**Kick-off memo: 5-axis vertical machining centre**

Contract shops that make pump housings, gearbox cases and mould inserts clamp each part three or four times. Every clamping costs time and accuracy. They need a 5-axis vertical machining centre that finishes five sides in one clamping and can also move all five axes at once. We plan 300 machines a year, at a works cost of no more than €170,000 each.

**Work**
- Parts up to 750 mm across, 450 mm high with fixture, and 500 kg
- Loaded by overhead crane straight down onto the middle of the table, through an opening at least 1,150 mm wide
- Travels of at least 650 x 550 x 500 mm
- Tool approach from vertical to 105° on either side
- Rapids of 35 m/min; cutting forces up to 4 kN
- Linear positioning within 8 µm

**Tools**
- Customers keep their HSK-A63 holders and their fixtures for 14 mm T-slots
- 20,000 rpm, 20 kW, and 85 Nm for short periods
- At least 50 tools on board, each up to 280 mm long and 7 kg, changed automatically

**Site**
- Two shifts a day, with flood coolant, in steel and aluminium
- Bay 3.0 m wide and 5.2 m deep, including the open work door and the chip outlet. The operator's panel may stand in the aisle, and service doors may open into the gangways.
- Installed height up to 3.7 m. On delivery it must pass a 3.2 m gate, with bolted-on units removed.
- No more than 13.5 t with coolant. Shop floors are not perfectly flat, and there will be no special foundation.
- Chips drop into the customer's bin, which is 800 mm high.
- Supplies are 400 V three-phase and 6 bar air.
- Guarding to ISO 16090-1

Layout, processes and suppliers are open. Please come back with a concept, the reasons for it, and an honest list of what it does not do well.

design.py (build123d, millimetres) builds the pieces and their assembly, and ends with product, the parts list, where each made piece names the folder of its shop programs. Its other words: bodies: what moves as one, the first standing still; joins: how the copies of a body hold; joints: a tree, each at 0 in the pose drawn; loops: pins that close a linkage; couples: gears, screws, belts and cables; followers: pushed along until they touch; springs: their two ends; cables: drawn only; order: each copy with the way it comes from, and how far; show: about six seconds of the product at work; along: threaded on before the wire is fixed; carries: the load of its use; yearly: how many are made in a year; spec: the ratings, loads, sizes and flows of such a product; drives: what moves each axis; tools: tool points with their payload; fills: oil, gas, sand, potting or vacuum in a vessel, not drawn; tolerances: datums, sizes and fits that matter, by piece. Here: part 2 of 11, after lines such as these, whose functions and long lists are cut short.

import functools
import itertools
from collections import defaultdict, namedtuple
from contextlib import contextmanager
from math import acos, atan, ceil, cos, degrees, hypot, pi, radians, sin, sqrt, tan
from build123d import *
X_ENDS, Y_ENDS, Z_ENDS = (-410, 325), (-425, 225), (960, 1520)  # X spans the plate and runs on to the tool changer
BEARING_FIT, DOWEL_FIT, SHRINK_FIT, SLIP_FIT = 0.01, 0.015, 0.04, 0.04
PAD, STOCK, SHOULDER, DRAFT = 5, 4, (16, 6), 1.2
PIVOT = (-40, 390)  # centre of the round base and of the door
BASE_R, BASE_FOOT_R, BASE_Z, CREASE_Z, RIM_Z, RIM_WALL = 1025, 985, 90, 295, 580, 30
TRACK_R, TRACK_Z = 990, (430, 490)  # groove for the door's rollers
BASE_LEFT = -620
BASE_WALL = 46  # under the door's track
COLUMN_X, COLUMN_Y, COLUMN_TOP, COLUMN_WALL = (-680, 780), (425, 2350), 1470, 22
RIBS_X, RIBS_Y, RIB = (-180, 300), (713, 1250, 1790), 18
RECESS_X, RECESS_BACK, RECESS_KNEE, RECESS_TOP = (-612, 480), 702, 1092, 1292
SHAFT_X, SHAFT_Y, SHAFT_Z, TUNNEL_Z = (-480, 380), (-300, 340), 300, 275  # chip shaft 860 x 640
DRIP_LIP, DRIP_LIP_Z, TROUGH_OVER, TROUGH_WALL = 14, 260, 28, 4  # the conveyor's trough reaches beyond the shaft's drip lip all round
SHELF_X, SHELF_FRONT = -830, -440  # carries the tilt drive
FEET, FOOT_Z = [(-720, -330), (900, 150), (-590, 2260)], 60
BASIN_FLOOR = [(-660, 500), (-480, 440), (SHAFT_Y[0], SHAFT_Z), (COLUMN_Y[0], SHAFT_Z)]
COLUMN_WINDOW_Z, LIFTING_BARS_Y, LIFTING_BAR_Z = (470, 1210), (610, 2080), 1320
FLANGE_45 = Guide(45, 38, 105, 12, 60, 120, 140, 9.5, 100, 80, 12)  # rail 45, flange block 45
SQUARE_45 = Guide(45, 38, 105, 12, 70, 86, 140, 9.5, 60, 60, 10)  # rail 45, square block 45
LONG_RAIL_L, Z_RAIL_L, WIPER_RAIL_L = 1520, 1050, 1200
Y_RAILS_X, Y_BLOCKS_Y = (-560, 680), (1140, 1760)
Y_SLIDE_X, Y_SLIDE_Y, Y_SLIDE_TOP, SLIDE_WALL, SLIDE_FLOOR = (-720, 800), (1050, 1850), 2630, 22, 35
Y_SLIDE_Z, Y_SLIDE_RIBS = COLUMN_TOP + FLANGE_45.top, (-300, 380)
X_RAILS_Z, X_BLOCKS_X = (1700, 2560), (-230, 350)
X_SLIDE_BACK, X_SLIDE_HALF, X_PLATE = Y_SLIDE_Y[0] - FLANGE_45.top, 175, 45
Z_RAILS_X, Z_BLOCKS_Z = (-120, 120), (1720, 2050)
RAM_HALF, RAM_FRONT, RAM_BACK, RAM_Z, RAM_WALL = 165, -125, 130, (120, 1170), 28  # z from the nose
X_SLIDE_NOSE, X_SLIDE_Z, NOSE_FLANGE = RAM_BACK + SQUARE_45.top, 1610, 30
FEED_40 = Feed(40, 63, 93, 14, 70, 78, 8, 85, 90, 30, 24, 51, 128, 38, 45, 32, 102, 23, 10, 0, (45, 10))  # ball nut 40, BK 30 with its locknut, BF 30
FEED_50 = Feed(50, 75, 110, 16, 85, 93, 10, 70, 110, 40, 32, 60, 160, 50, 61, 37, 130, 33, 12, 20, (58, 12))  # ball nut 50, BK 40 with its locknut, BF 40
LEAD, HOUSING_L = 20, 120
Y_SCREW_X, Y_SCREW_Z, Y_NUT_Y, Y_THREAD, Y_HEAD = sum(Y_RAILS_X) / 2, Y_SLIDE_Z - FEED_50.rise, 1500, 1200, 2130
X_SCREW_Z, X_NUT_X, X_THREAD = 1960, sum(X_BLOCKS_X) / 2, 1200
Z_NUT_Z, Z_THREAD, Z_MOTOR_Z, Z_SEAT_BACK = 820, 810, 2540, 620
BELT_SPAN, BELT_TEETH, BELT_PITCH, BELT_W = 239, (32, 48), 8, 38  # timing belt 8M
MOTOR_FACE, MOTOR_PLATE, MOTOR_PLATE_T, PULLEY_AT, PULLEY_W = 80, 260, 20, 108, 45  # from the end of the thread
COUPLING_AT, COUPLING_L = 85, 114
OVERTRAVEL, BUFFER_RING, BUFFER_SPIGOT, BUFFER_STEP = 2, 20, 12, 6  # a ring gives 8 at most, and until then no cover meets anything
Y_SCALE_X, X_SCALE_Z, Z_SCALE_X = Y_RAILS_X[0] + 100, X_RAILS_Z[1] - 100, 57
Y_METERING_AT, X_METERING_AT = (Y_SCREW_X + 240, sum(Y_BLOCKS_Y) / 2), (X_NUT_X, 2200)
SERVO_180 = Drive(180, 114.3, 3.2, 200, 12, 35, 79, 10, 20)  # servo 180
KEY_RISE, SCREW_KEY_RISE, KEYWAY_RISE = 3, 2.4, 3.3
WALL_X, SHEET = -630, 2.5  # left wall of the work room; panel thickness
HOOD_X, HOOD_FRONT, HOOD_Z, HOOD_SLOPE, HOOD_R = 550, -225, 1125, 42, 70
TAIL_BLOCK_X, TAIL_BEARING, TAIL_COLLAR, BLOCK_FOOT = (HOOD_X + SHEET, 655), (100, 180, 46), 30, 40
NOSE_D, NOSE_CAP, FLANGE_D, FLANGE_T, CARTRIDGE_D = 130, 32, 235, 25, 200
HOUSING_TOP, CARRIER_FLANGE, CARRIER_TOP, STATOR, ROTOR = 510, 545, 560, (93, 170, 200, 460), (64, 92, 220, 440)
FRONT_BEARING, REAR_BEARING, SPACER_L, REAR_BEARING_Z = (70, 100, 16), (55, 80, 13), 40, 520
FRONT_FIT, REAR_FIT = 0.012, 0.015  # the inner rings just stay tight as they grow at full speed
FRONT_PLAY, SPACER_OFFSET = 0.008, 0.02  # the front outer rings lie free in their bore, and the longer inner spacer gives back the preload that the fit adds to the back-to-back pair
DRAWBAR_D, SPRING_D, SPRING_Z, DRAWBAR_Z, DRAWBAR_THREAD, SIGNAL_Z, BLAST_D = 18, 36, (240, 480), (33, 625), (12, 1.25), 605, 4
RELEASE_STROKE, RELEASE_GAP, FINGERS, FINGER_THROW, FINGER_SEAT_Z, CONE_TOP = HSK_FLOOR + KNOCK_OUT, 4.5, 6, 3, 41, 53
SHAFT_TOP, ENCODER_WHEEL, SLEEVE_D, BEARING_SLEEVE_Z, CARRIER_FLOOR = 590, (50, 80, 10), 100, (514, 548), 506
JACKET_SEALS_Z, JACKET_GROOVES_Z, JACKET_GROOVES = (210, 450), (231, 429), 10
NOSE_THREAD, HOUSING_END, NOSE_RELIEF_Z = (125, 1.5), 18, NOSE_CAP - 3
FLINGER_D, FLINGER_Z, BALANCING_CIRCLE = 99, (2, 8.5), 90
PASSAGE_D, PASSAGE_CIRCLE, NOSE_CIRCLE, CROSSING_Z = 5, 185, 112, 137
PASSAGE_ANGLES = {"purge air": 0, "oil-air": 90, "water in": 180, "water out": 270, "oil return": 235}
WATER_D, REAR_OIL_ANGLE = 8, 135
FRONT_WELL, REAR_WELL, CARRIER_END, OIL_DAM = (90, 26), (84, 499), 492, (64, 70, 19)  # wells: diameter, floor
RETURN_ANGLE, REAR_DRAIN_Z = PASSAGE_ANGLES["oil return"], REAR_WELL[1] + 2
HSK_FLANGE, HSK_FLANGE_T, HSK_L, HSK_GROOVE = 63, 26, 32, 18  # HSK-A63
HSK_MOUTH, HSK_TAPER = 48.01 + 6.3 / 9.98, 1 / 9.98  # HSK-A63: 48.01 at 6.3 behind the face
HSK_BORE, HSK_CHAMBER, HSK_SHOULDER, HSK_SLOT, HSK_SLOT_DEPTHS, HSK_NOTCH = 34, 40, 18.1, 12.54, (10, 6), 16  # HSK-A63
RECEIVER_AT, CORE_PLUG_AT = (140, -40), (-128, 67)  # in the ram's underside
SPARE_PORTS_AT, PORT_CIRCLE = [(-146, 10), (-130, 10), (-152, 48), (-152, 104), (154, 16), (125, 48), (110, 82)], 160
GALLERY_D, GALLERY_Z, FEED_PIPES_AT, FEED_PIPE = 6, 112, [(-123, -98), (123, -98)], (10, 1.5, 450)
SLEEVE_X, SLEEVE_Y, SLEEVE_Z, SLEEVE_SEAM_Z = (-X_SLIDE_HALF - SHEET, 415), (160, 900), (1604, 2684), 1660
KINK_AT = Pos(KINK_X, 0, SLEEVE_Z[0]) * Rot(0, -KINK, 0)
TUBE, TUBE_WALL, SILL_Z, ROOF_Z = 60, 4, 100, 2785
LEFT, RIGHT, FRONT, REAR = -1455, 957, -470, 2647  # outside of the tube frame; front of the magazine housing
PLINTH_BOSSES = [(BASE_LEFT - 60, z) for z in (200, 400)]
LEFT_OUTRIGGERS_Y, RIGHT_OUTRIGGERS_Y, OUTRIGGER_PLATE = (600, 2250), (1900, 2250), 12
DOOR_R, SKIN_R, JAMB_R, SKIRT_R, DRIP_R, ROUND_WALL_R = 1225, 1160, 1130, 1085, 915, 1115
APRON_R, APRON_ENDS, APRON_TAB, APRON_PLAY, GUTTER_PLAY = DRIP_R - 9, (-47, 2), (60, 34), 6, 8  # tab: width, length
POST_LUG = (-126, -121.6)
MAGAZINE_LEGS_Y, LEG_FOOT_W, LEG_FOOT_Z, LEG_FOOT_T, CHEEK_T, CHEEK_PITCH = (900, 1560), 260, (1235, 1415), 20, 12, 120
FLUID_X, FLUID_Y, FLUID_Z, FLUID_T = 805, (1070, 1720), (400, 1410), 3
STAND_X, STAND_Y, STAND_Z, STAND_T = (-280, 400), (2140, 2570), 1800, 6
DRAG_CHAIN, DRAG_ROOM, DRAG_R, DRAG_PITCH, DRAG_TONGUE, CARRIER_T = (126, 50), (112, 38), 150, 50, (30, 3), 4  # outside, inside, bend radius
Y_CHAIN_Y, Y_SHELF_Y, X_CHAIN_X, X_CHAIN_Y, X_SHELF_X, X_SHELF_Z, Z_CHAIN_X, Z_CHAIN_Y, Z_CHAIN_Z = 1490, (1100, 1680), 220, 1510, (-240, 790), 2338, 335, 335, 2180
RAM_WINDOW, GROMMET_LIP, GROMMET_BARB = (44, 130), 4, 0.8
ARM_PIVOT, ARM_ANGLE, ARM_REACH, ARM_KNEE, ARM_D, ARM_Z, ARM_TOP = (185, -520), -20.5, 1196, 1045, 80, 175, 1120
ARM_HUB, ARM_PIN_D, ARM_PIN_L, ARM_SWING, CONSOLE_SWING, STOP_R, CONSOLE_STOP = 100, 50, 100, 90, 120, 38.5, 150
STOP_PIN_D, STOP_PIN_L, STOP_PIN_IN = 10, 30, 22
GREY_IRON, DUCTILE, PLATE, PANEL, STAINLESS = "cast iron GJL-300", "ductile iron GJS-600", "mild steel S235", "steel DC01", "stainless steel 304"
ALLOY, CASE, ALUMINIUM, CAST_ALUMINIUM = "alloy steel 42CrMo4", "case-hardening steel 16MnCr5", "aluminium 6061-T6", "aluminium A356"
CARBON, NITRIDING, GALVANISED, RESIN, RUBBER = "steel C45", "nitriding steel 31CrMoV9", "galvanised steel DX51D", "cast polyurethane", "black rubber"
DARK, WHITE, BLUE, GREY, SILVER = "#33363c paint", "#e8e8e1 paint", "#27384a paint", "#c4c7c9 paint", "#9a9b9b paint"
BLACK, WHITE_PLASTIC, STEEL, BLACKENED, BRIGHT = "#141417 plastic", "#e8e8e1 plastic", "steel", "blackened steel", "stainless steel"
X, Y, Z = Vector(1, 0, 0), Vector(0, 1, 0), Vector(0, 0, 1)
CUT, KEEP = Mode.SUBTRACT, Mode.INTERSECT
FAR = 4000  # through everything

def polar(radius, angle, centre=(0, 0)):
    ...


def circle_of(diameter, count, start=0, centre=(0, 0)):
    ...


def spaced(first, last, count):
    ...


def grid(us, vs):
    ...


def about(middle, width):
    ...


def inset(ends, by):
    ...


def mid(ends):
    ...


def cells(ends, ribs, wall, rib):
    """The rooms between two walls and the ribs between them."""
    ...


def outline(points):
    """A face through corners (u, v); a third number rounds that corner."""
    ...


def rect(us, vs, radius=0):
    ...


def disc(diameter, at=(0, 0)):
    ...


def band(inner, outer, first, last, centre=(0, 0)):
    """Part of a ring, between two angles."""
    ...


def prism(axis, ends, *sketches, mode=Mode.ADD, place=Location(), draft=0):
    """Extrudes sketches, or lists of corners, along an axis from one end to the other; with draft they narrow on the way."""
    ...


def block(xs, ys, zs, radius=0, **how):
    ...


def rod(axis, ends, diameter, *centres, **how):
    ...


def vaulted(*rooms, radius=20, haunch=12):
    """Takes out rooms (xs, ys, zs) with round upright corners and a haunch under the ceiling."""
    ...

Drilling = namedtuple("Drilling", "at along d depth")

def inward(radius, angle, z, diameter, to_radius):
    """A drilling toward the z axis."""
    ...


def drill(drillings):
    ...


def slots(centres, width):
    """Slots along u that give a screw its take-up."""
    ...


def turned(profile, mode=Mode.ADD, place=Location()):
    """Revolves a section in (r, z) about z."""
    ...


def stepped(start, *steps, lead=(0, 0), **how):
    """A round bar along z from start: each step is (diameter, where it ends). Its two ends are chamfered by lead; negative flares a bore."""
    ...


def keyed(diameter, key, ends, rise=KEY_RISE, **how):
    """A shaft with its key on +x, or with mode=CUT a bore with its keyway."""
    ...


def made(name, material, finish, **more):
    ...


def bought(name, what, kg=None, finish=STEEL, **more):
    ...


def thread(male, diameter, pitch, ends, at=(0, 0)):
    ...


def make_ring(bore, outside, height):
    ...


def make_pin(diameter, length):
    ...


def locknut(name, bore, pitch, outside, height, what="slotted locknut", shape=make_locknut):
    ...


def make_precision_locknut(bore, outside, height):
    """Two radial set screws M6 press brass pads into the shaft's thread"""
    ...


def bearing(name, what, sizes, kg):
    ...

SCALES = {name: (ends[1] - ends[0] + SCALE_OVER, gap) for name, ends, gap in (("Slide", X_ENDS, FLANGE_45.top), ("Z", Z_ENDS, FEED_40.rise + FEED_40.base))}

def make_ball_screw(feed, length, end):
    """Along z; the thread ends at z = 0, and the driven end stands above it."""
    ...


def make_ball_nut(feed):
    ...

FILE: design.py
def make_nut_housing(feed):
    """Its face on +x is screwed to the slide."""
    side, back = feed.housing_w / 2, 3 - feed.base
    with BuildPart() as part:
        block((back, feed.rise), (-side, side), about(0, HOUSING_L))
        rod(Z, about(0, HOUSING_L), feed.body, mode=CUT)  # nut housing 40 or 50
        drill([nut_oil_way(feed)])
    return part.part


def nut_oil_way(feed):
    side = 1 if feed == FEED_50 else -1
    return Drilling((0, side * feed.housing_w / 2, 0), (0, -side, 0), 4, feed.housing_w / 2 - feed.d / 2)


def buffer_thread(feed, male, start):
    return thread(male, feed.d + 12, 1.5, (start, start + BUFFER_SPIGOT))


def make_support(feed, length, socket_at):
    side, shoulder = feed.support_w / 2, feed.across / 2 - feed.support_bolt
    with BuildPart() as part:
        prism(Z, (0.03, length - 0.03), [(-feed.base, -side), (0, -side), (0, -shoulder), (feed.support_top, -shoulder, 6), (feed.support_top, shoulder, 6), (0, shoulder), (0, side), (-feed.base, side)])
        rod(Z, (0, length), feed.journal + 0.04, mode=CUT)
        turned(rect((0 if socket_at else feed.d / 2 + 0.5, feed.d / 2 + 6), (socket_at, socket_at + BUFFER_SPIGOT)), mode=CUT)  # takes the buffer
    return part.part


def make_buffer(feed, length):
    """A steel sleeve round the screw, with a polyurethane ring at its end."""
    with BuildPart() as part:
        stepped(2 - BUFFER_SPIGOT, (feed.d + 12, -0.03), (feed.d + 16, length - BUFFER_RING), (feed.d + 28, length), lead=(0, 4))
        rod(Z, (-BUFFER_SPIGOT, length), feed.d + 3, mode=CUT)
    return part.part


make_nut_housing_40 = made("Nut housing 40", CARBON, BLACKENED)(functools.partial(make_nut_housing, FEED_40))
make_nut_housing_50 = made("Nut housing 50", CARBON, BLACKENED)(functools.partial(make_nut_housing, FEED_50))
for feed in (FEED_40, FEED_50):
    for name, what, kg, length, socket_at in (("Fixed", "angular-contact bearing block BK", feed.journal / 10, feed.fixed_l, 0), ("Floating", "ball bearing block BF", feed.journal / 15, feed.floating_l, feed.floating_l - BUFFER_SPIGOT)):
        bought(f"{name} support {feed.journal}", f"{what} {feed.journal}", kg, BLACKENED, threads=[buffer_thread(feed, False, socket_at)])(functools.partial(make_support, feed, length, socket_at))
    locknut(f"Locknut {feed.journal}", feed.journal, 1.5, *feed.locknut, "precision locknut with two radial locking screws on brass pads,", make_precision_locknut)

X_HEAD, Z_HEAD = Y_SLIDE_X[1] - MOTOR_FACE, Z_MOTOR_Z - MOTOR_FACE  # where the threads end
BUFFERS = {}
for axis_name, feed, length, end, kg, nut_at, ends in (("X", FEED_40, X_THREAD, PULLEY_AT + PULLEY_W, 11, X_NUT_X - X_HEAD, X_ENDS), ("Y", FEED_50, Y_THREAD, COUPLING_AT + 45, 18, Y_NUT_Y - Y_HEAD, Y_ENDS),
                                                       ("Z", FEED_40, Z_THREAD, PULLEY_AT + PULLEY_W, 8, Z_NUT_Z - Z_HEAD, Z_ENDS)):
    for name, free in (("head", -nut_at - ends[1]), ("tail", length + nut_at + ends[0] - feed.flange_t)):
        reach = (free - HOUSING_L / 2 - OVERTRAVEL) // BUFFER_STEP * BUFFER_STEP
        BUFFERS[axis_name, name] = f"Buffer {feed.d}x{reach:.0f}"
        bought(BUFFERS[axis_name, name], f"end buffer sleeve {feed.d} x {reach:.0f} with a polyurethane ring", 0.1 + reach / 125, BLACKENED,
               threads=[buffer_thread(feed, True, -BUFFER_SPIGOT)])(functools.partial(make_buffer, feed, reach))
    what = f"ground ball screw {feed.d} x {LEAD} x {length} with preloaded nut"
    bought(f"{axis_name} screw", what, kg, threads=[thread(True, feed.journal, 1.5, (feed.fixed_l - 2, feed.fixed_l + 15))])(functools.partial(make_ball_screw, feed, length, end))
    bought(f"{axis_name} nut", what, feed.d / 18)(functools.partial(make_ball_nut, feed))


SCREW_BRAKE, BRAKE_D, BRAKE_Z, BRAKE_FOOT = "power-off holding brake 24 V 18 W, 28 Nm, on a foot, keyed hub 24", 98, (56, 104), (15, 22)


@bought("Z brake case", SCREW_BRAKE, 2.2, BLACKENED)
def make_z_brake_case():
    """On the Z screw itself, so that the ram is held without its belt."""
    low, top = BRAKE_Z
    with BuildPart() as part:
        stepped(low, (BRAKE_D, top), lead=(0, 2))
        block((-FEED_40.base, BRAKE_FOOT[0] - FEED_40.base), about(0, FEED_40.support_w), (low, low + BRAKE_FOOT[1]))
        stepped(low, (40.1, mid(BRAKE_Z) - 3.05), (80.1, mid(BRAKE_Z) + 3.05), (40.1, top), mode=CUT)
    return part.part


@bought("Z brake hub", SCREW_BRAKE, 0.4)
def make_z_brake_hub():
    low, top = inset(BRAKE_Z, 4)
    with BuildPart() as part:
        stepped(low, (40, mid(BRAKE_Z) - 3), (80, mid(BRAKE_Z) + 3), (40, top))
        keyed(FEED_40.end - 2 * BEARING_FIT, 8, BRAKE_Z, KEYWAY_RISE, mode=CUT)
    return part.part


def pulley_radius(teeth):
    return (BELT_PITCH * teeth / pi - 1.37) / 2


def make_pulley(teeth, bore, key):
    rim = 2 * pulley_radius(teeth)
    with BuildPart() as part:
        stepped(0, (rim + 8, 2), (rim, PULLEY_W - 2), (rim + 8, PULLEY_W))
        keyed(bore - 2 * BEARING_FIT, key, (0, PULLEY_W), KEYWAY_RISE, mode=CUT)
    return part.part


bought("Motor pulley", "timing pulley 8M 32 teeth, keyed bore 35", 1.3)(functools.partial(make_pulley, BELT_TEETH[0], SERVO_180.shaft, SERVO_180.key))
bought("Screw pulley", "timing pulley 8M 48 teeth, keyed bore 24", 2.8)(functools.partial(make_pulley, BELT_TEETH[1], FEED_40.end, 8))


def belt_outline(grown):
    small, large = (pulley_radius(teeth) + grown for teeth in BELT_TEETH)
    leave, motor = 180 - degrees(acos((large - small) / BELT_SPAN)), (-BELT_SPAN, 0)
    on_screw, on_motor = [polar(large, a) for a in (-leave, 0, leave)], [polar(small, a, motor) for a in (leave, 180, -leave)]
    return Face(Wire([Edge.make_three_point_arc(*on_screw), Edge.make_line(on_screw[2], on_motor[0]), Edge.make_three_point_arc(*on_motor), Edge.make_line(on_motor[2], on_screw[0])]))


@bought("Belt", "timing belt 8M 800 x 38", 0.2, "black rubber", material="rubber")
def make_belt():
    with BuildPart() as part:
        prism(Z, about(PULLEY_W / 2, BELT_W), belt_outline(2.5))
        prism(Z, about(PULLEY_W / 2, BELT_W), belt_outline(0.02), mode=CUT)
    return part.part


@bought("Coupling", "backlash-free jaw coupling 38, keyed bores 32 and 35", 1.6, "aluminium")
def make_coupling():
    with BuildPart() as part:
        stepped(0, (80, 45), (76, COUPLING_L - 45), (80, COUPLING_L))
        keyed(FEED_50.end - 2 * BEARING_FIT, SERVO_180.key, (0, COUPLING_L), KEYWAY_RISE, mode=CUT)
        keyed(SERVO_180.shaft - 2 * BEARING_FIT, SERVO_180.key, (COUPLING_L / 2, COUPLING_L), KEYWAY_RISE, mode=CUT)
    return part.part


MOTOR_PLATE_SCREWS = grid(about(0, MOTOR_PLATE - 44), about(0, MOTOR_PLATE - 30))


@made("Motor plate", PLATE, BLACKENED)
def make_motor_plate():
    with BuildPart() as part:
        block(about(0, MOTOR_PLATE), about(0, MOTOR_PLATE), (0, MOTOR_PLATE_T), 12)
        rod(Z, (0, MOTOR_PLATE_T), SERVO_180.spigot, mode=CUT)  # servo 180 input
        prism(Z, (0, MOTOR_PLATE_T), *slots(MOTOR_PLATE_SCREWS, 11.5), mode=CUT)
    return part.part


# ======== Column and slides


Y_RAIL_Y, Y_HEAD_Y = mid(Y_BLOCKS_Y) + mid(Y_ENDS), mid(Y_BLOCKS_Y)
Y_TROUGH_X, Y_TROUGH_Y, Y_TROUGH_Z = about(Y_SCREW_X, 180), (Y_HEAD - Y_THREAD - 80, COLUMN_Y[1]), Y_SCREW_Z - FEED_50.base
TROUGH_X, TROUGH_Y = inset(SHAFT_X, -TROUGH_OVER), inset(SHAFT_Y, -TROUGH_OVER)
FOOT_THREAD, FOOT_THREAD_L = (36, 2), 90
ARM_SEATS = [Drilling((*at, BASE_Z - 20), (0, 0, 1), diameter, ARM_Z - ARM_HUB / 2 - BASE_Z + 25) for at, diameter in ((ARM_PIVOT, ARM_PIN_D), (polar(STOP_R, ARM_ANGLE + 180, ARM_PIVOT), STOP_PIN_D))]


def pads(size, *centres):
    return [rect(about(u, size[0]), about(v, size[1]), 10) for u, v in centres]


@made("Column", GREY_IRON, DARK, threads=[thread(False, *FOOT_THREAD, (FOOT_Z, FOOT_Z + FOOT_THREAD_L), at) for at in FEET])
def make_column():
    centre, wall, front = Pos(*PIVOT), COLUMN_WALL, COLUMN_Y[0]
    sides, back = inset(COLUMN_X, PAD), COLUMN_Y[1] - PAD
    under_floor = [(y, z - wall) for y, z in BASIN_FLOOR]
    with BuildPart(mode=Mode.PRIVATE) as basin:
        prism(X, (RECESS_X[0], HOOD_X), [*BASIN_FLOOR, (front, RIM_Z), (BASIN_FLOOR[0][0], RIM_Z)])
        block((HOOD_X, FAR), (-FAR, front), (TRACK_Z[1], RIM_Z))
        block((sides[1], FAR), (front, FAR), (TRACK_Z[1], RIM_Z))
        stepped(0, (2 * (TRACK_R - wall), TRACK_Z[1] + wall), (2 * (BASE_R - RIM_WALL), RIM_Z), mode=KEEP, place=centre)
        outside = TAIL_BLOCK_X[1] + 5  # pedestal of the tail block
        prism(Z, (0, RIM_Z), [(HOOD_X, -TAIL_FOOT), (outside - 5, -TAIL_FOOT), (outside, 5 - TAIL_FOOT), (outside, TAIL_FOOT), (HOOD_X, TAIL_FOOT)], mode=CUT)
        block((sides[1], PIVOT[0] + APRON_R), (front, front + wall), (0, RIM_Z), mode=CUT)  # web under the rear lining, out to the apron
    with BuildPart(mode=Mode.PRIVATE) as underside:
        prism(X, (RECESS_X[0] + wall, HOOD_X + wall), [*under_floor, (front, 0), (under_floor[0][0], 0)])
        block((HOOD_X + wall, FAR), (-FAR, front), (0, TRACK_Z[1] - wall))
        block((sides[1], FAR), (front, FAR), (0, TRACK_Z[1] - wall))
        foot, belly = BASE_FOOT_R - wall, BASE_R - BASE_WALL
        turned([(0, 0), (foot, 0), (foot, BASE_Z + 60), (belly, CREASE_Z), (belly, TRACK_Z[0] - 40), (foot, TRACK_Z[0] - wall), (foot, RIM_Z), (0, RIM_Z)], mode=KEEP, place=centre * Rot(0, 0, 90))
    with BuildPart() as part:
        # Round base with the door's track, the column, and the shelf of the tilt drive
        turned([(0, BASE_Z), (BASE_FOOT_R, BASE_Z), (BASE_R, CREASE_Z), (BASE_R, RIM_Z - 4), (BASE_R - 4, RIM_Z), (0, RIM_Z)], place=centre * Rot(0, 0, 90))
        block((-FAR, BASE_LEFT), (-FAR, FAR), (0, FAR), mode=CUT)
        prism(Z, TRACK_Z, band(TRACK_R, BASE_R + 10, -117, 30, PIVOT), mode=CUT)
        block(sides, (front, back), (BASE_Z, COLUMN_TOP - PAD))
        block((SHELF_X, BASE_LEFT + wall), (SHELF_FRONT, front), (BASE_Z, RIM_Z))
        rod(Y, (SHELF_FRONT, FRONT + SHEET), 40, *PLINTH_BOSSES, draft=5)
        prism(Z, (TRACK_Z[0], RIM_Z), band(BASE_R - 10, SKIRT_R - 5, *POST_LUG, PIVOT) & rect((WALL_X, 0), (-FAR, 0)))  # shuts the corner between post and left wall
        # Pads on top for rails, scale, bellows track and chiller stand; the left rail lies against the datum shoulder
        prism(Z, (COLUMN_TOP - PAD, COLUMN_TOP), *pads((90, LONG_RAIL_L + 20), *grid(Y_RAILS_X, [Y_RAIL_Y])), *pads((40, SCALES["Slide"][0] + 60), (Y_SCALE_X, Y_RAIL_Y)), rect(sides, (front, front + 75)),
              *[rect(about(x, 80), (STAND_Y[0], back)) for x in inset(STAND_X, -35)])
        datum = Y_RAILS_X[0] - FLANGE_45.width / 2
        block((datum - SHOULDER[0], datum), about(Y_RAIL_Y, LONG_RAIL_L), (COLUMN_TOP, COLUMN_TOP + SHOULDER[1]))
        # Pads on the sides for outriggers, magazine brackets and fluid plate, and at the back for the Y motor and the conveyor
        prism(X, (COLUMN_X[0], sides[0]), *pads((160, 210), *grid(LEFT_OUTRIGGERS_Y, [SILL_Z + 100])), *[rect(about(y, LEG_FOOT_W + 10), LEG_FOOT_Z, 10) for y in MAGAZINE_LEGS_Y])
        prism(X, (sides[1], COLUMN_X[1]), *pads((160, 210), *grid(RIGHT_OUTRIGGERS_Y, [SILL_Z + 100])), *pads((70, 60), *grid(inset(FLUID_Y, 20), inset(FLUID_Z, -20))))
        prism(Y, (back, COLUMN_Y[1]), rect(about(Y_SCREW_X, 290), (Y_SCREW_Z - 135, COLUMN_TOP - PAD)), *pads((90, 130), *grid(inset(TROUGH_X, -35), [210])))
        # Basin, and the recess that clears the swinging work
        add([basin.part, underside.part], mode=CUT)
        prism(X, RECESS_X, [(front, SHAFT_Z), (RECESS_BACK, 500), (RECESS_BACK, RECESS_KNEE), (front, RECESS_TOP)], mode=CUT)
        # Cored rooms, open below, and their windows
        bays, rooms = cells(sides, RIBS_X, wall, RIB), cells((front, back), RIBS_Y, wall, RIB)
        vaulted(*[(xs, ys, (0, COLUMN_TOP - 35)) for xs, ys in [*grid(bays[::2], rooms[1:]), ((RECESS_X[1] + wall, bays[2][1]), rooms[0])]], *[(bays[1], ys, (0, Y_TROUGH_Z - 35)) for ys in rooms[1:]])
        vaulted(*[(xs, ys, (Y_TROUGH_Z - 100, COLUMN_TOP - 35)) for xs in ((bays[1][0], Y_TROUGH_X[0] - wall), (Y_TROUGH_X[1] + wall, bays[1][1])) for ys in rooms[1:]])
        vaulted((bays[1], (rooms[1][0], Y_TROUGH_Y[0] - wall), (Y_TROUGH_Z - 100, COLUMN_TOP - 35)))
        prism(X, (RECESS_X[0] - wall, bays[2][1] - 40), [(rooms[0][0], RECESS_TOP + 12, 15), (rooms[0][1] - 4, RECESS_KNEE + 30, 15), (rooms[0][1] - 4, COLUMN_TOP - 35, 15), (rooms[0][0], COLUMN_TOP - 35, 15)], mode=CUT)
        prism(X, inset(RECESS_X, 10), [(front, 0), (front, SHAFT_Z - 30), (RECESS_BACK, 470), (RECESS_BACK, 0)], mode=CUT)
        vaulted(((SHELF_X + wall, BASE_LEFT - 14), inset((SHELF_FRONT, front), wall), (0, RIM_Z - 45)))
        prism(X, (COLUMN_X[0], bays[2][0] + 1), *[rect(about(mid(ys), 340), COLUMN_WINDOW_Z, 140) for ys in rooms[1:]], mode=CUT)
        rod(X, COLUMN_X, 80, *grid(LIFTING_BARS_Y, [LIFTING_BAR_Z]), mode=CUT)  # each lifting bar bears in a closed eye in both side walls
        prism(Y, (rooms[1][1] - 1, COLUMN_Y[1]), *[rect(about(mid(xs), 300), COLUMN_WINDOW_Z, 120) for xs in bays], mode=CUT)
        # Chip shaft, conveyor tunnel and the trough of the Y screw
        block(inset(TROUGH_X, -6), (TROUGH_Y[0] - 6, FAR), (0, TUNNEL_Z), mode=CUT)
        block(inset(SHAFT_X, -DRIP_LIP), inset(SHAFT_Y, -DRIP_LIP), (DRIP_LIP_Z, SHAFT_Z - 5), 30 + DRIP_LIP)
        block(SHAFT_X, SHAFT_Y, (0, SHAFT_Z + 10), 30, mode=CUT)
        block(Y_TROUGH_X, (Y_TROUGH_Y[0], FAR), (Y_TROUGH_Z, FAR), 20, mode=CUT)
        # Bosses of the feet; pocket and lug of the console arm
        rod(Z, (FOOT_Z, CREASE_Z - 25), 150, *FEET)
        block((SHELF_X, BASE_LEFT), about(FEET[0][1], 40), (BASE_Z, CREASE_Z - 25))
        for at in FEET:
            stepped(FOOT_Z, (FOOT_THREAD[0], FOOT_Z + FOOT_THREAD_L), (FOOT_THREAD[0] - FOOT_THREAD[1], FOOT_Z + FOOT_THREAD_L + 2 * FOOT_THREAD[1]), mode=CUT, place=Pos(*at))
        prism(Z, (BASE_Z - 20, CREASE_Z + 20), band(845, BASE_FOOT_R - 5, -85.5, -61, PIVOT))
        rod(Z, (BASE_Z - 20, ARM_Z - ARM_HUB / 2), 130, ARM_PIVOT)
        prism(Z, (ARM_Z - ARM_HUB / 2, CREASE_Z - 5), band(870, BASE_R + 10, -84, -62.5, PIVOT), mode=CUT)
        drill(ARM_SEATS)
    return part.part


@bought("Foot", "levelling foot M36x2 on a pad of 160", 5, threads=[thread(True, 36, 2, (FOOT_Z - 10, FOOT_Z + 70))])
def make_foot():
    with BuildPart() as part:
        turned([(0, 0), (80, 0), (80, 15), (35, 28), (18, 28), (18, FOOT_Z + 70), (0, FOOT_Z + 70)])
        prism(Z, (28, 48), circle_of(55 / cos(pi / 6), 6))
    return part.part


@made("Y motor bracket", PLATE, BLACKENED)
def make_y_motor_bracket():
    ys = (COLUMN_Y[1], COLUMN_Y[1] + MOTOR_PLATE_T)
    with BuildPart() as part:
        prism(Y, ys, rect(about(Y_SCREW_X, 280), (Y_SCREW_Z - 130, Y_SCREW_Z + 95), 12))
        rod(Y, ys, SERVO_180.spigot, (Y_SCREW_X, Y_SCREW_Z), mode=CUT)  # servo 180 input
    return part.part


X_RAIL_X, X_SCALE_X = mid(Y_SLIDE_X), X_NUT_X + mid(X_ENDS)
X_SCREW_Y, Z_SCREW_Y = X_SLIDE_BACK + FEED_40.rise, RAM_BACK + FEED_40.rise
X_TROUGH_Y, X_TROUGH_Z, Z_TROUGH_X, Z_TROUGH_Y = X_SCREW_Y + FEED_40.base, about(X_SCREW_Z, 160), about(0, FEED_40.support_w + 8), Z_SCREW_Y + FEED_40.base
NOSE_KNEE_Z = Z_BLOCKS_Z[1] + 90  # from there the X slide's nose leans back


@made("Y slide", DUCTILE, GREY)
def make_y_slide():
    (front, tail), floor, wall = Y_SLIDE_Y, Y_SLIDE_Z + SLIDE_FLOOR, SLIDE_WALL
    face, under, ends, (low, high), trough = front + PAD, Y_SLIDE_Z + PAD, (Y_SLIDE_X[0], Y_SLIDE_X[1] - PAD), X_TROUGH_Z, X_TROUGH_Y
    bays, inner, datum = cells(ends, Y_SLIDE_RIBS, wall, RIB), front + 32, X_RAILS_Z[0] - FLANGE_45.width / 2
    with BuildPart() as part:
        prism(X, ends, [(face, under, 6), (tail, under, 6), (tail, 1720, 30), (front + 180, Y_SLIDE_TOP, 30), (face, Y_SLIDE_TOP, 6), (face, high, 6), (trough, high), (trough, low), (face, low, 6)])
        # Pads for the X rails with their datum shoulder, the X scale, the motor plate, and all that is screwed on below
        prism(Y, (front, face), *[rect(ends, about(z, 90)) for z in X_RAILS_Z], *pads((SCALES["Slide"][0] + 60, 40), (X_SCALE_X, X_SCALE_Z)))
        block(ends, (front - SHOULDER[1], front), (datum - SHOULDER[0], datum))
        prism(X, (ends[1], Y_SLIDE_X[1]), rect((trough + 15, X_SCREW_Y + BELT_SPAN + 140), about(X_SCREW_Z, MOTOR_PLATE + 10), 10))
        prism(Z, (Y_SLIDE_Z, under), *pads((130, 120), *grid(Y_RAILS_X, Y_BLOCKS_Y), (Y_SCREW_X, Y_NUT_Y)), *pads((40, 110), (Y_SCALE_X, Y_HEAD_Y)), *pads((70, 40), Y_METERING_AT))
        for xs in bays:
            prism(X, xs, [(inner, floor, 6), (tail - wall, floor, 10), (tail - wall, 1713, 10), (front + 168, Y_SLIDE_TOP - wall, 10), (inner, Y_SLIDE_TOP - wall, 10),
                          (inner, high + wall, 10), (trough + 28, high + wall, 10), (trough + 28, low - wall, 10), (inner, low - wall, 10)], mode=CUT)
        # Core windows, which take the slings and reach the screws of blocks and nut, and the X motor's window
        prism(X, Y_SLIDE_X, rect((front + 70, front + 370), (floor + 30, 1790), 50), [(front + 450, floor + 30, 30), (tail - 60, floor + 30, 30), (tail - 60, 1710, 30), (front + 450, 2100, 30)],
              disc(190, (front + 190, 2270)), rect(about(X_SCREW_Y + BELT_SPAN, 196), about(X_SCREW_Z, 196), 10), mode=CUT)
        prism(Y, (front + 240, tail), *[rect(inset(xs, 90), (1850, 2380), 80) for xs in bays], mode=CUT)
    return part.part


@made("X slide", DUCTILE, GREY)
def make_x_slide():
    half, nose, back, wall, trough = X_SLIDE_HALF, X_SLIDE_NOSE, X_SLIDE_BACK - X_PLATE, SLIDE_WALL, Z_TROUGH_Y
    with BuildPart() as part:
        prism(Z, (X_SLIDE_Z, Y_SLIDE_TOP), [(-half, nose), (half, nose), (half + 80, back), (-half, back)])
        prism(X, (-FAR, FAR), [(nose, NOSE_KNEE_Z), (trough, Z_MOTOR_Z), (Z_SEAT_BACK, Z_MOTOR_Z), (back, Y_SLIDE_TOP), (nose, Y_SLIDE_TOP)], mode=CUT)
        block((0, FAR), (nose, back), (-50, X_SLIDE_Z - SLEEVE_Z[0] - 1), mode=CUT, place=KINK_AT)  # the underside follows the sleeve
        # The back plate, with pads for blocks, nut, scanning head and metering block
        prism(Y, (back, X_SLIDE_BACK - PAD), rect(inset(X_BLOCKS_X, -FLANGE_45.block_l / 2), (X_SLIDE_Z, Y_SLIDE_TOP), 15))
        prism(Y, (X_SLIDE_BACK - PAD, X_SLIDE_BACK), *pads((120, 126), *grid(X_BLOCKS_X, X_RAILS_Z), (X_NUT_X, X_SCREW_Z)), *pads((110, 40), (X_NUT_X, X_SCALE_Z), X_METERING_AT))
        prism(Z, (X_SLIDE_Z + wall, Z_MOTOR_Z - 30), [(wall - half, trough + 28, 15), (half - 12, trough + 28, 15), (half + 80 - wall, back, 15), (wall - half, back, 15)], mode=CUT)
        block(Z_TROUGH_X, (0, trough), (X_SLIDE_Z, FAR), mode=CUT)  # trough of the Z screw and the Z scale
        block(about(0, 196), about(Z_SCREW_Y + BELT_SPAN, 196), (Z_MOTOR_Z - 40, FAR), 10, mode=CUT)  # the Z motor hangs through here
        # Pockets behind the nose flange for the screws of the ram blocks, and core windows, which take the slings
        for xs in ((-FAR, -78), (78, FAR)):
            prism(X, xs, *[rect((nose + NOSE_FLANGE, nose + 150), about(z, 130), 15) for z in Z_BLOCKS_Z], mode=CUT)
        prism(X, (-FAR, FAR), rect((450, 830), (1740, 2080), 80), disc(240, (720, 2320)), mode=CUT)
        # Between and above the pockets, the posts beside the trough are cored out from behind
        floor, mouth = nose + NOSE_FLANGE, trough + 50
        for xs in ((wall - half, Z_TROUGH_X[0] - wall), (Z_TROUGH_X[1] + wall, half - wall)):
            prism(X, xs, rect((floor, mouth), inset(Z_BLOCKS_Z, NOSE_KNEE_Z - Z_BLOCKS_Z[1]), 15),
                  [(floor, NOSE_KNEE_Z, 15), (mouth, NOSE_KNEE_Z), (mouth, Z_MOTOR_Z - 90), (trough + NOSE_FLANGE / 2, Z_MOTOR_Z - 90, 10)], mode=CUT)
    return part.part


RAM_DATUM = Z_RAILS_X[0] - SQUARE_45.width / 2
RAM_SEATS = [Drilling((*at, RAM_Z[0]), (0, 0, 1), diameter, depth) for spots, diameter, depth in (((RECEIVER_AT, CORE_PLUG_AT), 32, 25), (FEED_PIPES_AT, FEED_PIPE[0] + 0.1, 85)) for at in spots]
RAM_WINDOW_AT, RAM_LEADS_Z = (Z_CHAIN_Y - 2 * DRAG_R, Z_CHAIN_Z - mid(Z_ENDS) + 120), Z_NUT_Z + 90
RAM_WINDOW_CUT = rect(*map(about, RAM_WINDOW_AT, RAM_WINDOW), 20)
# For the probe receiver's lead, the scanning head's cable and the nut's oil
RAM_LEAD_WAYS = [Drilling((*RECEIVER_AT, RAM_Z[0] + 25), (0, 0, 1), 8, 56), *[Drilling((x, RAM_BACK, RAM_LEADS_Z), (0, -1, 0), 12, RAM_WALL + 1) for x in (-Z_SCALE_X, Z_SCALE_X)]]
SPARE_PORTS = [Drilling((*at, RAM_Z[0]), (0, 0, 1), 6, 12) for at in SPARE_PORTS_AT]


@made("Ram", DUCTILE, "#45474a paint")
def make_ram():
    low, top = RAM_Z
    side, front = RAM_HALF - RIB, RAM_FRONT + RIB
    room = rect((-side, side), (front, RAM_BACK - RAM_WALL), 20)
    with BuildPart() as part:
        block(about(0, 2 * RAM_HALF), (RAM_FRONT, RAM_BACK), RAM_Z)
        block((-RAM_HALF, RAM_DATUM), (RAM_BACK, RAM_BACK + SHOULDER[1]), RAM_Z)  # datum shoulder of the left rail
        prism(Z, (low + 80, HOUSING_TOP - 60), room, mode=CUT)
        prism(Z, (HOUSING_TOP, top), room, mode=CUT)
        prism(Z, (low + 80, top), *[rect(xs, (front, front + 48), 20) for xs in ((-side, 44 - side), (side - 44, side))], mode=CUT)  # ways of the feed pipes
        stepped(low, (FLANGE_D + 1, low + FLANGE_T), (CARTRIDGE_D, HOUSING_TOP), mode=CUT)
        prism(Y, (RAM_FRONT, 0), *[rect(about(0, 170), zs, 40) for zs in ((240, 410), (570, 720), (760, 900), (950, 1110))], mode=CUT)
        prism(X, (0, FAR), RAM_WINDOW_CUT, mode=CUT)
        drill(RAM_SEATS + SPARE_PORTS)
        drill(RAM_LEAD_WAYS)
    return part.part


@bought("Core plug", "core plug 32 x 12")
def make_core_plug():
    with BuildPart() as part:
        add(make_pin(32 + SHRINK_FIT, 12))
        prism(Z, (0, 7), circle_of(12 / cos(pi / 6), 6), mode=CUT)
    return part.part


@bought("Probe receiver", "infrared receiver of the touch probe, 24 V", 0.06, "#2038c0 plastic")
def make_probe_receiver():
    with BuildPart() as part:
        turned([(0, -9), (10, -9, 6), (10, -2), (16 + SHRINK_FIT / 2, -2), (16 + SHRINK_FIT / 2, 25), (0, 25)])
    return part.part


# ======== Spindle cartridge

FRONT_PAIR_Z = (NOSE_CAP, NOSE_CAP + FRONT_BEARING[2] + SPACER_L)
FRONT_NUT_Z, REAR_NUT_Z = FRONT_PAIR_Z[1] + FRONT_BEARING[2], REAR_BEARING_Z + 2 * REAR_BEARING[2]
bearing("Front bearing", "hybrid angular-contact spindle bearing", FRONT_BEARING, 0.32)
bearing("Rear bearing", "hybrid angular-contact spindle bearing with oil groove and feed holes in the outer ring", REAR_BEARING, 0.18)
locknut("Front locknut", FRONT_BEARING[0], 2, 84, 12)
locknut("Rear locknut", REAR_BEARING[0], 2, 67, 11)
make_inner_spacer = made("Inner spacer", "bearing steel 100Cr6", STEEL)(functools.partial(make_ring, FRONT_BEARING[0] + SLIP_FIT, 80, SPACER_L + SPACER_OFFSET))
SPINDLE_MOTOR = "built-in spindle motor 24 kW 100 Nm 24000 rpm 400 V, water-cooled"
bought("Rotor", SPINDLE_MOTOR, 5.5)(functools.partial(make_ring, *ROTOR[:2], ROTOR[3] - ROTOR[2]))
bought("Disc spring stack", "disc spring stack 35.5 x 18.3, free length 290, for 18 kN on the tool", 1, BLACKENED)(functools.partial(make_ring, 18.3, 35.5, SPRING_Z[1] - SPRING_Z[0]))

bought("Preload spring", "crest-to-crest wave spring for a bore of 100, free length 14, 600 N", 0.05, BLACKENED)(functools.partial(make_ring, 86, SLEEVE_D - 0.2, BEARING_SLEEVE_Z[0] - CARRIER_FLOOR))
JET_R, JET_LAND = 43.2, inset((0, SPACER_L), 4)
OIL_JETS = [inward(FRONT_BEARING[1] / 2, 90, SPACER_L / 2, 2.5, JET_R - 0.5), *[Drilling((0, JET_R, z), (0, 0, way), 2, SPACER_L / 2 - JET_LAND[0]) for z, way in zip(JET_LAND, (1, -1))]]


@made("Outer spacer", "bearing steel 100Cr6", STEEL)
def make_outer_spacer():
    """Its groove takes the oil-air round to two jets, each aimed at one bearing's balls."""
    with BuildPart() as part:
        rod(Z, (0, SPACER_L), FRONT_BEARING[1] - SLIP_FIT)
        stepped(0, (90, JET_LAND[0]), (81, JET_LAND[1]), (90, SPACER_L), mode=CUT)
        turned(rect((FRONT_BEARING[1] / 2 - 1.5, FAR), about(SPACER_L / 2, 6)), mode=CUT)
        drill(OIL_JETS)
    return part.part


def o_ring_groove(diameter, z):
    """For a cord of 3 on a piston or sleeve of that diameter."""
    turned(rect((diameter / 2 - 2.5, FAR), about(z, 4)), mode=CUT)


@bought("Stator", SPINDLE_MOTOR, 24, "copper")
def make_stator():
    """Core and winding heads in their cooling jacket. The water runs round each groove and crosses to the next on alternate sides."""
    bore, outside, low, top = STATOR
    grooves, root = spaced(*JACKET_GROOVES_Z, JACKET_GROOVES), outside / 2 - 4
    with BuildPart() as part:
        stepped(low, (outside + SHRINK_FIT, top), lead=(1.5, 0))
        stepped(low, (bore + 8, ROTOR[2] + 10), (bore, ROTOR[3] - 10), (bore + 8, top), mode=CUT)
        for z in JACKET_SEALS_Z:
            o_ring_groove(outside, z)
        for z in grooves:
            turned(rect((root, outside), about(z, 14)), mode=CUT)
        for k, zs in enumerate(zip(grooves, grooves[1:])):
            block((root + 0.5, outside), about(0, 40), zs, mode=CUT, place=Rot(0, 0, 180 * k))
    return part.part


def spindle_passages():
    """From the housing's top: water to both ends of the stator's jacket, oil-air to the outer spacer, purge air to the labyrinth, spent oil from the wells. Gives the long and the plugged cross drillings."""
    long, cross, over = [], [], WATER_D / 2
    for name, z in (("water in", JACKET_GROOVES_Z[0]), ("water out", JACKET_GROOVES_Z[1]), ("oil-air", CROSSING_Z), ("purge air", CROSSING_Z), ("oil return", CROSSING_Z)):
        angle = PASSAGE_ANGLES[name]
        long.append(Drilling((*polar(PASSAGE_CIRCLE / 2, angle), HOUSING_TOP), (0, 0, -1), PASSAGE_D + 1 if z == CROSSING_Z else WATER_D, HOUSING_TOP - z + over))
        if z == CROSSING_Z:
            cross.append(inward(FLANGE_D / 2, angle, z, PASSAGE_D, NOSE_CIRCLE / 2))
            long.append(Drilling((*polar(NOSE_CIRCLE / 2, angle), HOUSING_END), (0, 0, 1), PASSAGE_D + 1, z - HOUSING_END + over))
        else:
            cross.append(inward(CARTRIDGE_D / 2, angle, z, GALLERY_D, STATOR[1] / 2 - 2))
    return long, [*cross, inward(NOSE_D / 2, PASSAGE_ANGLES["oil-air"], FRONT_PAIR_Z[1] - SPACER_L / 2, PASSAGE_D, FRONT_BEARING[1] / 2 - 2),
                  inward(CARTRIDGE_D / 2, RETURN_ANGLE, REAR_DRAIN_Z, PASSAGE_D, STATOR[1] / 2 - 2)]


LONG_PASSAGES, CROSS_PASSAGES = spindle_passages()
FRONT_DRAIN = Drilling((*polar(FRONT_BEARING[1] / 2 - 1, RETURN_ANGLE), FRONT_WELL[1]), (*polar(cos(radians(20)), RETURN_ANGLE), sin(radians(20))), 4, 7.5)  # slanted, from the bore's mouth
FLANGE_SOCKETS = [Drilling((*at, RAM_Z[0]), (0, 0, 1), 9, 10) for at in circle_of(PORT_CIRCLE, 12, 15)]


@made("Spindle housing", ALLOY, STEEL, threads=[thread(True, *NOSE_THREAD, (HOUSING_END, NOSE_RELIEF_Z))])
def make_spindle_housing():
    with BuildPart() as part:
        stepped(HOUSING_END, (NOSE_THREAD[0], NOSE_RELIEF_Z), (NOSE_THREAD[0] - 2.3, NOSE_CAP), (NOSE_D, RAM_Z[0]), (FLANGE_D, RAM_Z[0] + FLANGE_T),
                (CARTRIDGE_D - SLIP_FIT, HOUSING_TOP), lead=(1, 1), place=Rot(0, 0, 45))
        stepped(HOUSING_END, (FRONT_BEARING[1] + FRONT_PLAY, FRONT_NUT_Z), (94, 170), (150, STATOR[2]), (STATOR[1], HOUSING_TOP), lead=(-0.5, -1.5), mode=CUT, place=Rot(0, 0, 45))
        drill(LONG_PASSAGES + FLANGE_SOCKETS)
        drill([*CROSS_PASSAGES, FRONT_DRAIN])
    return part.part


BALANCING_HOLES = [Drilling((*at, FLINGER_Z[0]), (0, 0, 1), 4, 3.5) for at in circle_of(BALANCING_CIRCLE, 24, 7.5)]
SHAFT_THREADS = [thread(True, bore, 2, (z, z + 16)) for bore, z in ((FRONT_BEARING[0], FRONT_NUT_Z), (REAR_BEARING[0], REAR_NUT_Z))]
ENCODER_WHEEL_Z, TAPER_L, DOG_W = SHAFT_TOP - ENCODER_WHEEL[2] - 2, HSK_L - HSK_SLOT_DEPTHS[0] + 0.5, HSK_SLOT - 0.14
TAPER_END_D, SOCKET_L = HSK_MOUTH - TAPER_L * HSK_TAPER, HSK_L + 1


@made("Spindle shaft", CASE, STEEL, threads=SHAFT_THREADS)
def make_spindle_shaft():
    neck, chamber = HSK_BORE / 2 + 0.1, HSK_CHAMBER / 2 + 1
    with BuildPart() as part:
        stepped(0, (80, FLINGER_Z[0]), (FLINGER_D, FLINGER_Z[1]), (80, NOSE_CAP),
                (FRONT_BEARING[0] + FRONT_FIT, FRONT_NUT_Z), (FRONT_BEARING[0], FRONT_NUT_Z + 16), (67, ROTOR[2]), (ROTOR[0] + SHRINK_FIT, ROTOR[3]), (ROTOR[0] - 1, REAR_BEARING_Z),
                (REAR_BEARING[0] + REAR_FIT, REAR_NUT_Z), (REAR_BEARING[0], ENCODER_WHEEL_Z), (ENCODER_WHEEL[0] + 2 * BEARING_FIT, SHAFT_TOP), lead=(0.5, 1))
        # HSK-A63 spindle: the taper, the room of the two drive dogs, and the seat of the clamp's fingers
        turned([(0, 0), (HSK_MOUTH / 2, 0), (TAPER_END_D / 2, TAPER_L), (TAPER_END_D / 2, SOCKET_L), (0, SOCKET_L)], mode=CUT)
        for xs, depth in zip(((0, HSK_MOUTH / 2), (-HSK_MOUTH / 2, 0)), HSK_SLOT_DEPTHS):
            block(xs, about(0, DOG_W), (HSK_L - depth + 0.5, SOCKET_L))
        turned([(0, 0), (neck, 0), (neck, FINGER_SEAT_Z), (chamber, FINGER_SEAT_Z + chamber - neck), (chamber, CONE_TOP + 5), (0, CONE_TOP + 5)], mode=CUT)
        stepped(0, (DRAWBAR_D, SPRING_Z[0]), (SPRING_D, SHAFT_TOP), lead=(0, -1), mode=CUT)
        drill(BALANCING_HOLES)
    return part.part


LABYRINTH_R, LABYRINTH_Z, LABYRINTH_FLANGE_Z, CAP_THREAD_Z = 40.25, (15.5, 21.5), (9, 13), (15, NOSE_CAP - 2)
PURGE_JETS = [inward(FRONT_BEARING[1] / 2, angle, LABYRINTH_Z[0], 2.5, LABYRINTH_R + 1) for angle in range(45, 360, 90)]
WELL_DRAINS = [inward(FRONT_BEARING[1] / 2, RETURN_ANGLE + angle, FRONT_WELL[1] + 1, 3, FRONT_WELL[0] / 2 - 1) for angle in range(0, 360, 90)]
SPANNER_HOLE = inward(NOSE_D / 2, 90, 5, 5, NOSE_D / 2 - 6)


@made("Nose cap", ALLOY, STEEL, threads=[thread(False, *NOSE_THREAD, CAP_THREAD_Z)])
def make_nose_cap():
    """A ring nut: it presses the labyrinth ring onto the front bearing."""
    with BuildPart() as part:
        stepped(0.5, (NOSE_D, CAP_THREAD_Z[1]), lead=(1.5, 0.5))
        stepped(0.5, (FLINGER_D + 1, LABYRINTH_FLANGE_Z[0]), (NOSE_THREAD[0] - 2, CAP_THREAD_Z[0] - 3), (NOSE_THREAD[0] + 0.6, CAP_THREAD_Z[0]), (NOSE_THREAD[0], CAP_THREAD_Z[1]),
                lead=(-1, 0), mode=CUT)
        drill([SPANNER_HOLE])
    return part.part


@made("Labyrinth ring", ALLOY, STEEL)
def make_labyrinth_ring():
    """Purge air fills the room under the housing's end, enters the lower groove, and leaves round the shaft's flinger.
    What rises from there goes with the spent oil from the well to the outer groove, which the return passage sucks on."""
    low, top = LABYRINTH_FLANGE_Z
    with BuildPart() as part:
        stepped(low, (NOSE_CIRCLE, top), (FRONT_BEARING[1] - 2 * SLIP_FIT, NOSE_CAP), lead=(0.5, 0.5))
        stepped(low, (2 * LABYRINTH_R, FRONT_WELL[1]), (FRONT_WELL[0], NOSE_CAP), mode=CUT)
        turned(rect((FRONT_BEARING[1] / 2 - 1.5, FAR), about(FRONT_WELL[1], 6)), mode=CUT)
        for z in LABYRINTH_Z:
            rod(Z, about(z, 3), 2 * LABYRINTH_R + 5, mode=CUT)
        drill(PURGE_JETS + WELL_DRAINS)
    return part.part


PORTS_AT = [polar(PASSAGE_CIRCLE / 2, angle) for angle in PASSAGE_ANGLES.values()]
PORT_BORES = [WATER_D if name.startswith("water") else PASSAGE_D for name in PASSAGE_ANGLES]
CARRIER_PASSAGES = [Drilling((*at, HOUSING_TOP), (0, 0, 1), bore, CARRIER_FLANGE - HOUSING_TOP - 8) for at, bore in zip(PORTS_AT, PORT_BORES)]
# The rear bearings have an oil-air line of their own: down the flange, across to the sleeve's groove, and through a hole to each bearing
REAR_OIL_AT, REAR_OIL_Z = polar(PASSAGE_CIRCLE / 2, REAR_OIL_ANGLE), REAR_BEARING_Z + REAR_BEARING[2]
REAR_OIL_WAYS = [Drilling((*REAR_OIL_AT, CARRIER_FLANGE), (0, 0, -1), 4, CARRIER_FLANGE - REAR_OIL_Z), inward((CARTRIDGE_D - 1) / 2, REAR_OIL_ANGLE, REAR_OIL_Z, PASSAGE_D, SLEEVE_D / 2 - 2)]
SLEEVE_JETS = [inward(SLEEVE_D / 2, REAR_OIL_ANGLE, z, 2, REAR_BEARING[1] / 2 - 1) for z in about(REAR_OIL_Z, REAR_BEARING[2])]
MOTOR_LEAD_WAY = Drilling((*polar(66, -22), CARRIER_TOP), (0, 0, -1), 20, CARRIER_TOP - CARRIER_END + 1)
REAR_DRAIN = inward(STATOR[1] / 2, RETURN_ANGLE, REAR_DRAIN_Z, PASSAGE_D, REAR_WELL[0] / 2 - 1)
CARRIER_SEAL_SEATS = [Drilling((*at, HOUSING_TOP), (0, 0, 1), WATER_D + 4, 1.2) for at in PORTS_AT]


@made("Bearing carrier", ALLOY, STEEL)
def make_bearing_carrier():
    with BuildPart() as part:
        stepped(CARRIER_END, (STATOR[1] - SLIP_FIT, HOUSING_TOP), (CARTRIDGE_D - 1, CARRIER_FLANGE), (STATOR[1] - 10, CARRIER_TOP), lead=(1, 0.5))
        stepped(0, (OIL_DAM[1], REAR_WELL[1]), (REAR_WELL[0], CARRIER_FLOOR), (SLEEVE_D, CARRIER_TOP), lead=(0, -1), mode=CUT)
        drill([*CARRIER_PASSAGES, *REAR_OIL_WAYS, *CARRIER_SEAL_SEATS, MOTOR_LEAD_WAY, REAR_DRAIN])
    return part.part


@made("Oil dam", "phosphor bronze", "bronze")
def make_oil_dam():
    """Stands round the shaft in the rear well, and keeps the spent oil out of the motor."""
    bore, outside, height = OIL_DAM
    with BuildPart() as part:
        stepped(0, (outside + 2 * SHRINK_FIT, height), lead=(0.5, 2))
        rod(Z, (0, height), bore, mode=CUT)
    return part.part


@made("Bearing sleeve", "bearing steel 100Cr6", STEEL)
def make_bearing_sleeve():
    """Floats in the carrier, so that the shaft can grow; the wave spring under it preloads the rear bearings."""
    low, top = BEARING_SLEEVE_Z
    with BuildPart() as part:
        stepped(low, (SLEEVE_D - SLIP_FIT, top), lead=(0.5, 0.5))
        stepped(low, (74, REAR_BEARING_Z), (REAR_BEARING[1] - BEARING_FIT, top), lead=(0, -0.5), mode=CUT)
        turned(rect((SLEEVE_D / 2 - 1.5, FAR), about(REAR_OIL_Z, REAR_BEARING[2] + 3)), mode=CUT)
        drill(SLEEVE_JETS)
    return part.part


@made("Drawbar", ALLOY, STEEL, threads=[thread(True, *DRAWBAR_THREAD, (DRAWBAR_Z[0], CONE_TOP + 5))])
def make_drawbar():
    """Its bore takes the air that blows the taper clean; the three clamp switches read the ring near its top."""
    with BuildPart() as part:
        stepped(DRAWBAR_Z[0], (DRAWBAR_THREAD[0], 75), (DRAWBAR_D - 0.05, SPRING_Z[1]), (SPRING_D - 0.05, SPRING_Z[1] + 25), (24, SIGNAL_Z - 2), (SPRING_D - 1, SIGNAL_Z + 2), (24, DRAWBAR_Z[1]), lead=(1, 1))
        rod(Z, DRAWBAR_Z, BLAST_D, mode=CUT)
    return part.part


CLAMPING_SET, WEDGE = "HSK-A63 clamping set with cone and six gripper fingers, 18 kN", [(13.5, 10), (12.5, 16)]


def hsk_shoulder(radius):
    """A point of the 30 degree shoulder inside the holder."""
    return radius, HSK_SHOULDER + (HSK_CHAMBER / 2 - radius) * tan(radians(30))


@bought("Clamping set", CLAMPING_SET, 0.15, BLACKENED, threads=[thread(False, *DRAWBAR_THREAD, (DRAWBAR_Z[0] - 3, CONE_TOP))])
def make_clamping_set():
    """The cone. Drawn up, its wedge spreads the fingers; pushed down, it lets them fall in and its tip knocks the holder out of the taper."""
    with BuildPart() as part:
        turned([(0, 0), (8, 0), (8, 8), (13.5, 8), *WEDGE, (9, 20), (9, 41.5), (10.4, 43), (10.4, 49), (7, CONE_TOP), (0, CONE_TOP)])
        stepped(0, (BLAST_D, DRAWBAR_Z[0] - 3), (DRAWBAR_THREAD[0], CONE_TOP), mode=CUT)
    return part.part


@bought("Clamp finger", CLAMPING_SET, 0.02, BLACKENED)
def make_clamp_finger():
    """Its lower hook lies behind the holder's shoulder, its upper one on the seat in the shaft."""
    back, hook = HSK_BORE / 2 - 0.1, HSK_CHAMBER / 2 - 0.3
    section = [*WEDGE, (13.5, 20), (13.5, 41), (10.4, 43), (10.4, 50), (hook, 50), (hook, FINGER_SEAT_Z + hook - back - 0.2), (back, FINGER_SEAT_Z - 0.2), hsk_shoulder(back), hsk_shoulder(hook), (hook, 13), (back, 10)]
    with BuildPart() as part:
        revolve(Rot(0, 0, -20) * (Plane.XZ * outline(section)), Axis.Z, 40)
    return part.part


RELEASE_UNIT, SPINDLE_ENCODER = "hydraulic tool release cylinder 63 x 15 with a hollow through rod, 80 bar 24 kN", "magnetic spindle encoder 5 V with a wheel of 256 teeth"
RELEASE_D, RELEASE_L, RELEASE_PISTON_Z, TAIL_ROD = 110, 158, (100, 120), (12, 148)
# Released, holding a tool, and shut empty: the angle of each switch, and how far the drawbar has moved
CLAMP_SWITCHES = [inward(RELEASE_D / 2, angle, SIGNAL_Z + moved - CARRIER_TOP, 8, 44) for angle, moved in ((0, -RELEASE_STROKE), (90, 0), (180, 4))]
RELEASE_PORTS = [Drilling((20, 0, RELEASE_L), (0, 0, -1), 5, RELEASE_L - RELEASE_PISTON_Z[1]), inward(RELEASE_D / 2, 20, RELEASE_PISTON_Z[0] - RELEASE_STROKE - RELEASE_GAP, 5, 25)]
ENCODER_SEAT = inward(RELEASE_D / 2, 250, ENCODER_WHEEL_Z + ENCODER_WHEEL[2] / 2 - CARRIER_TOP, 12, 44)
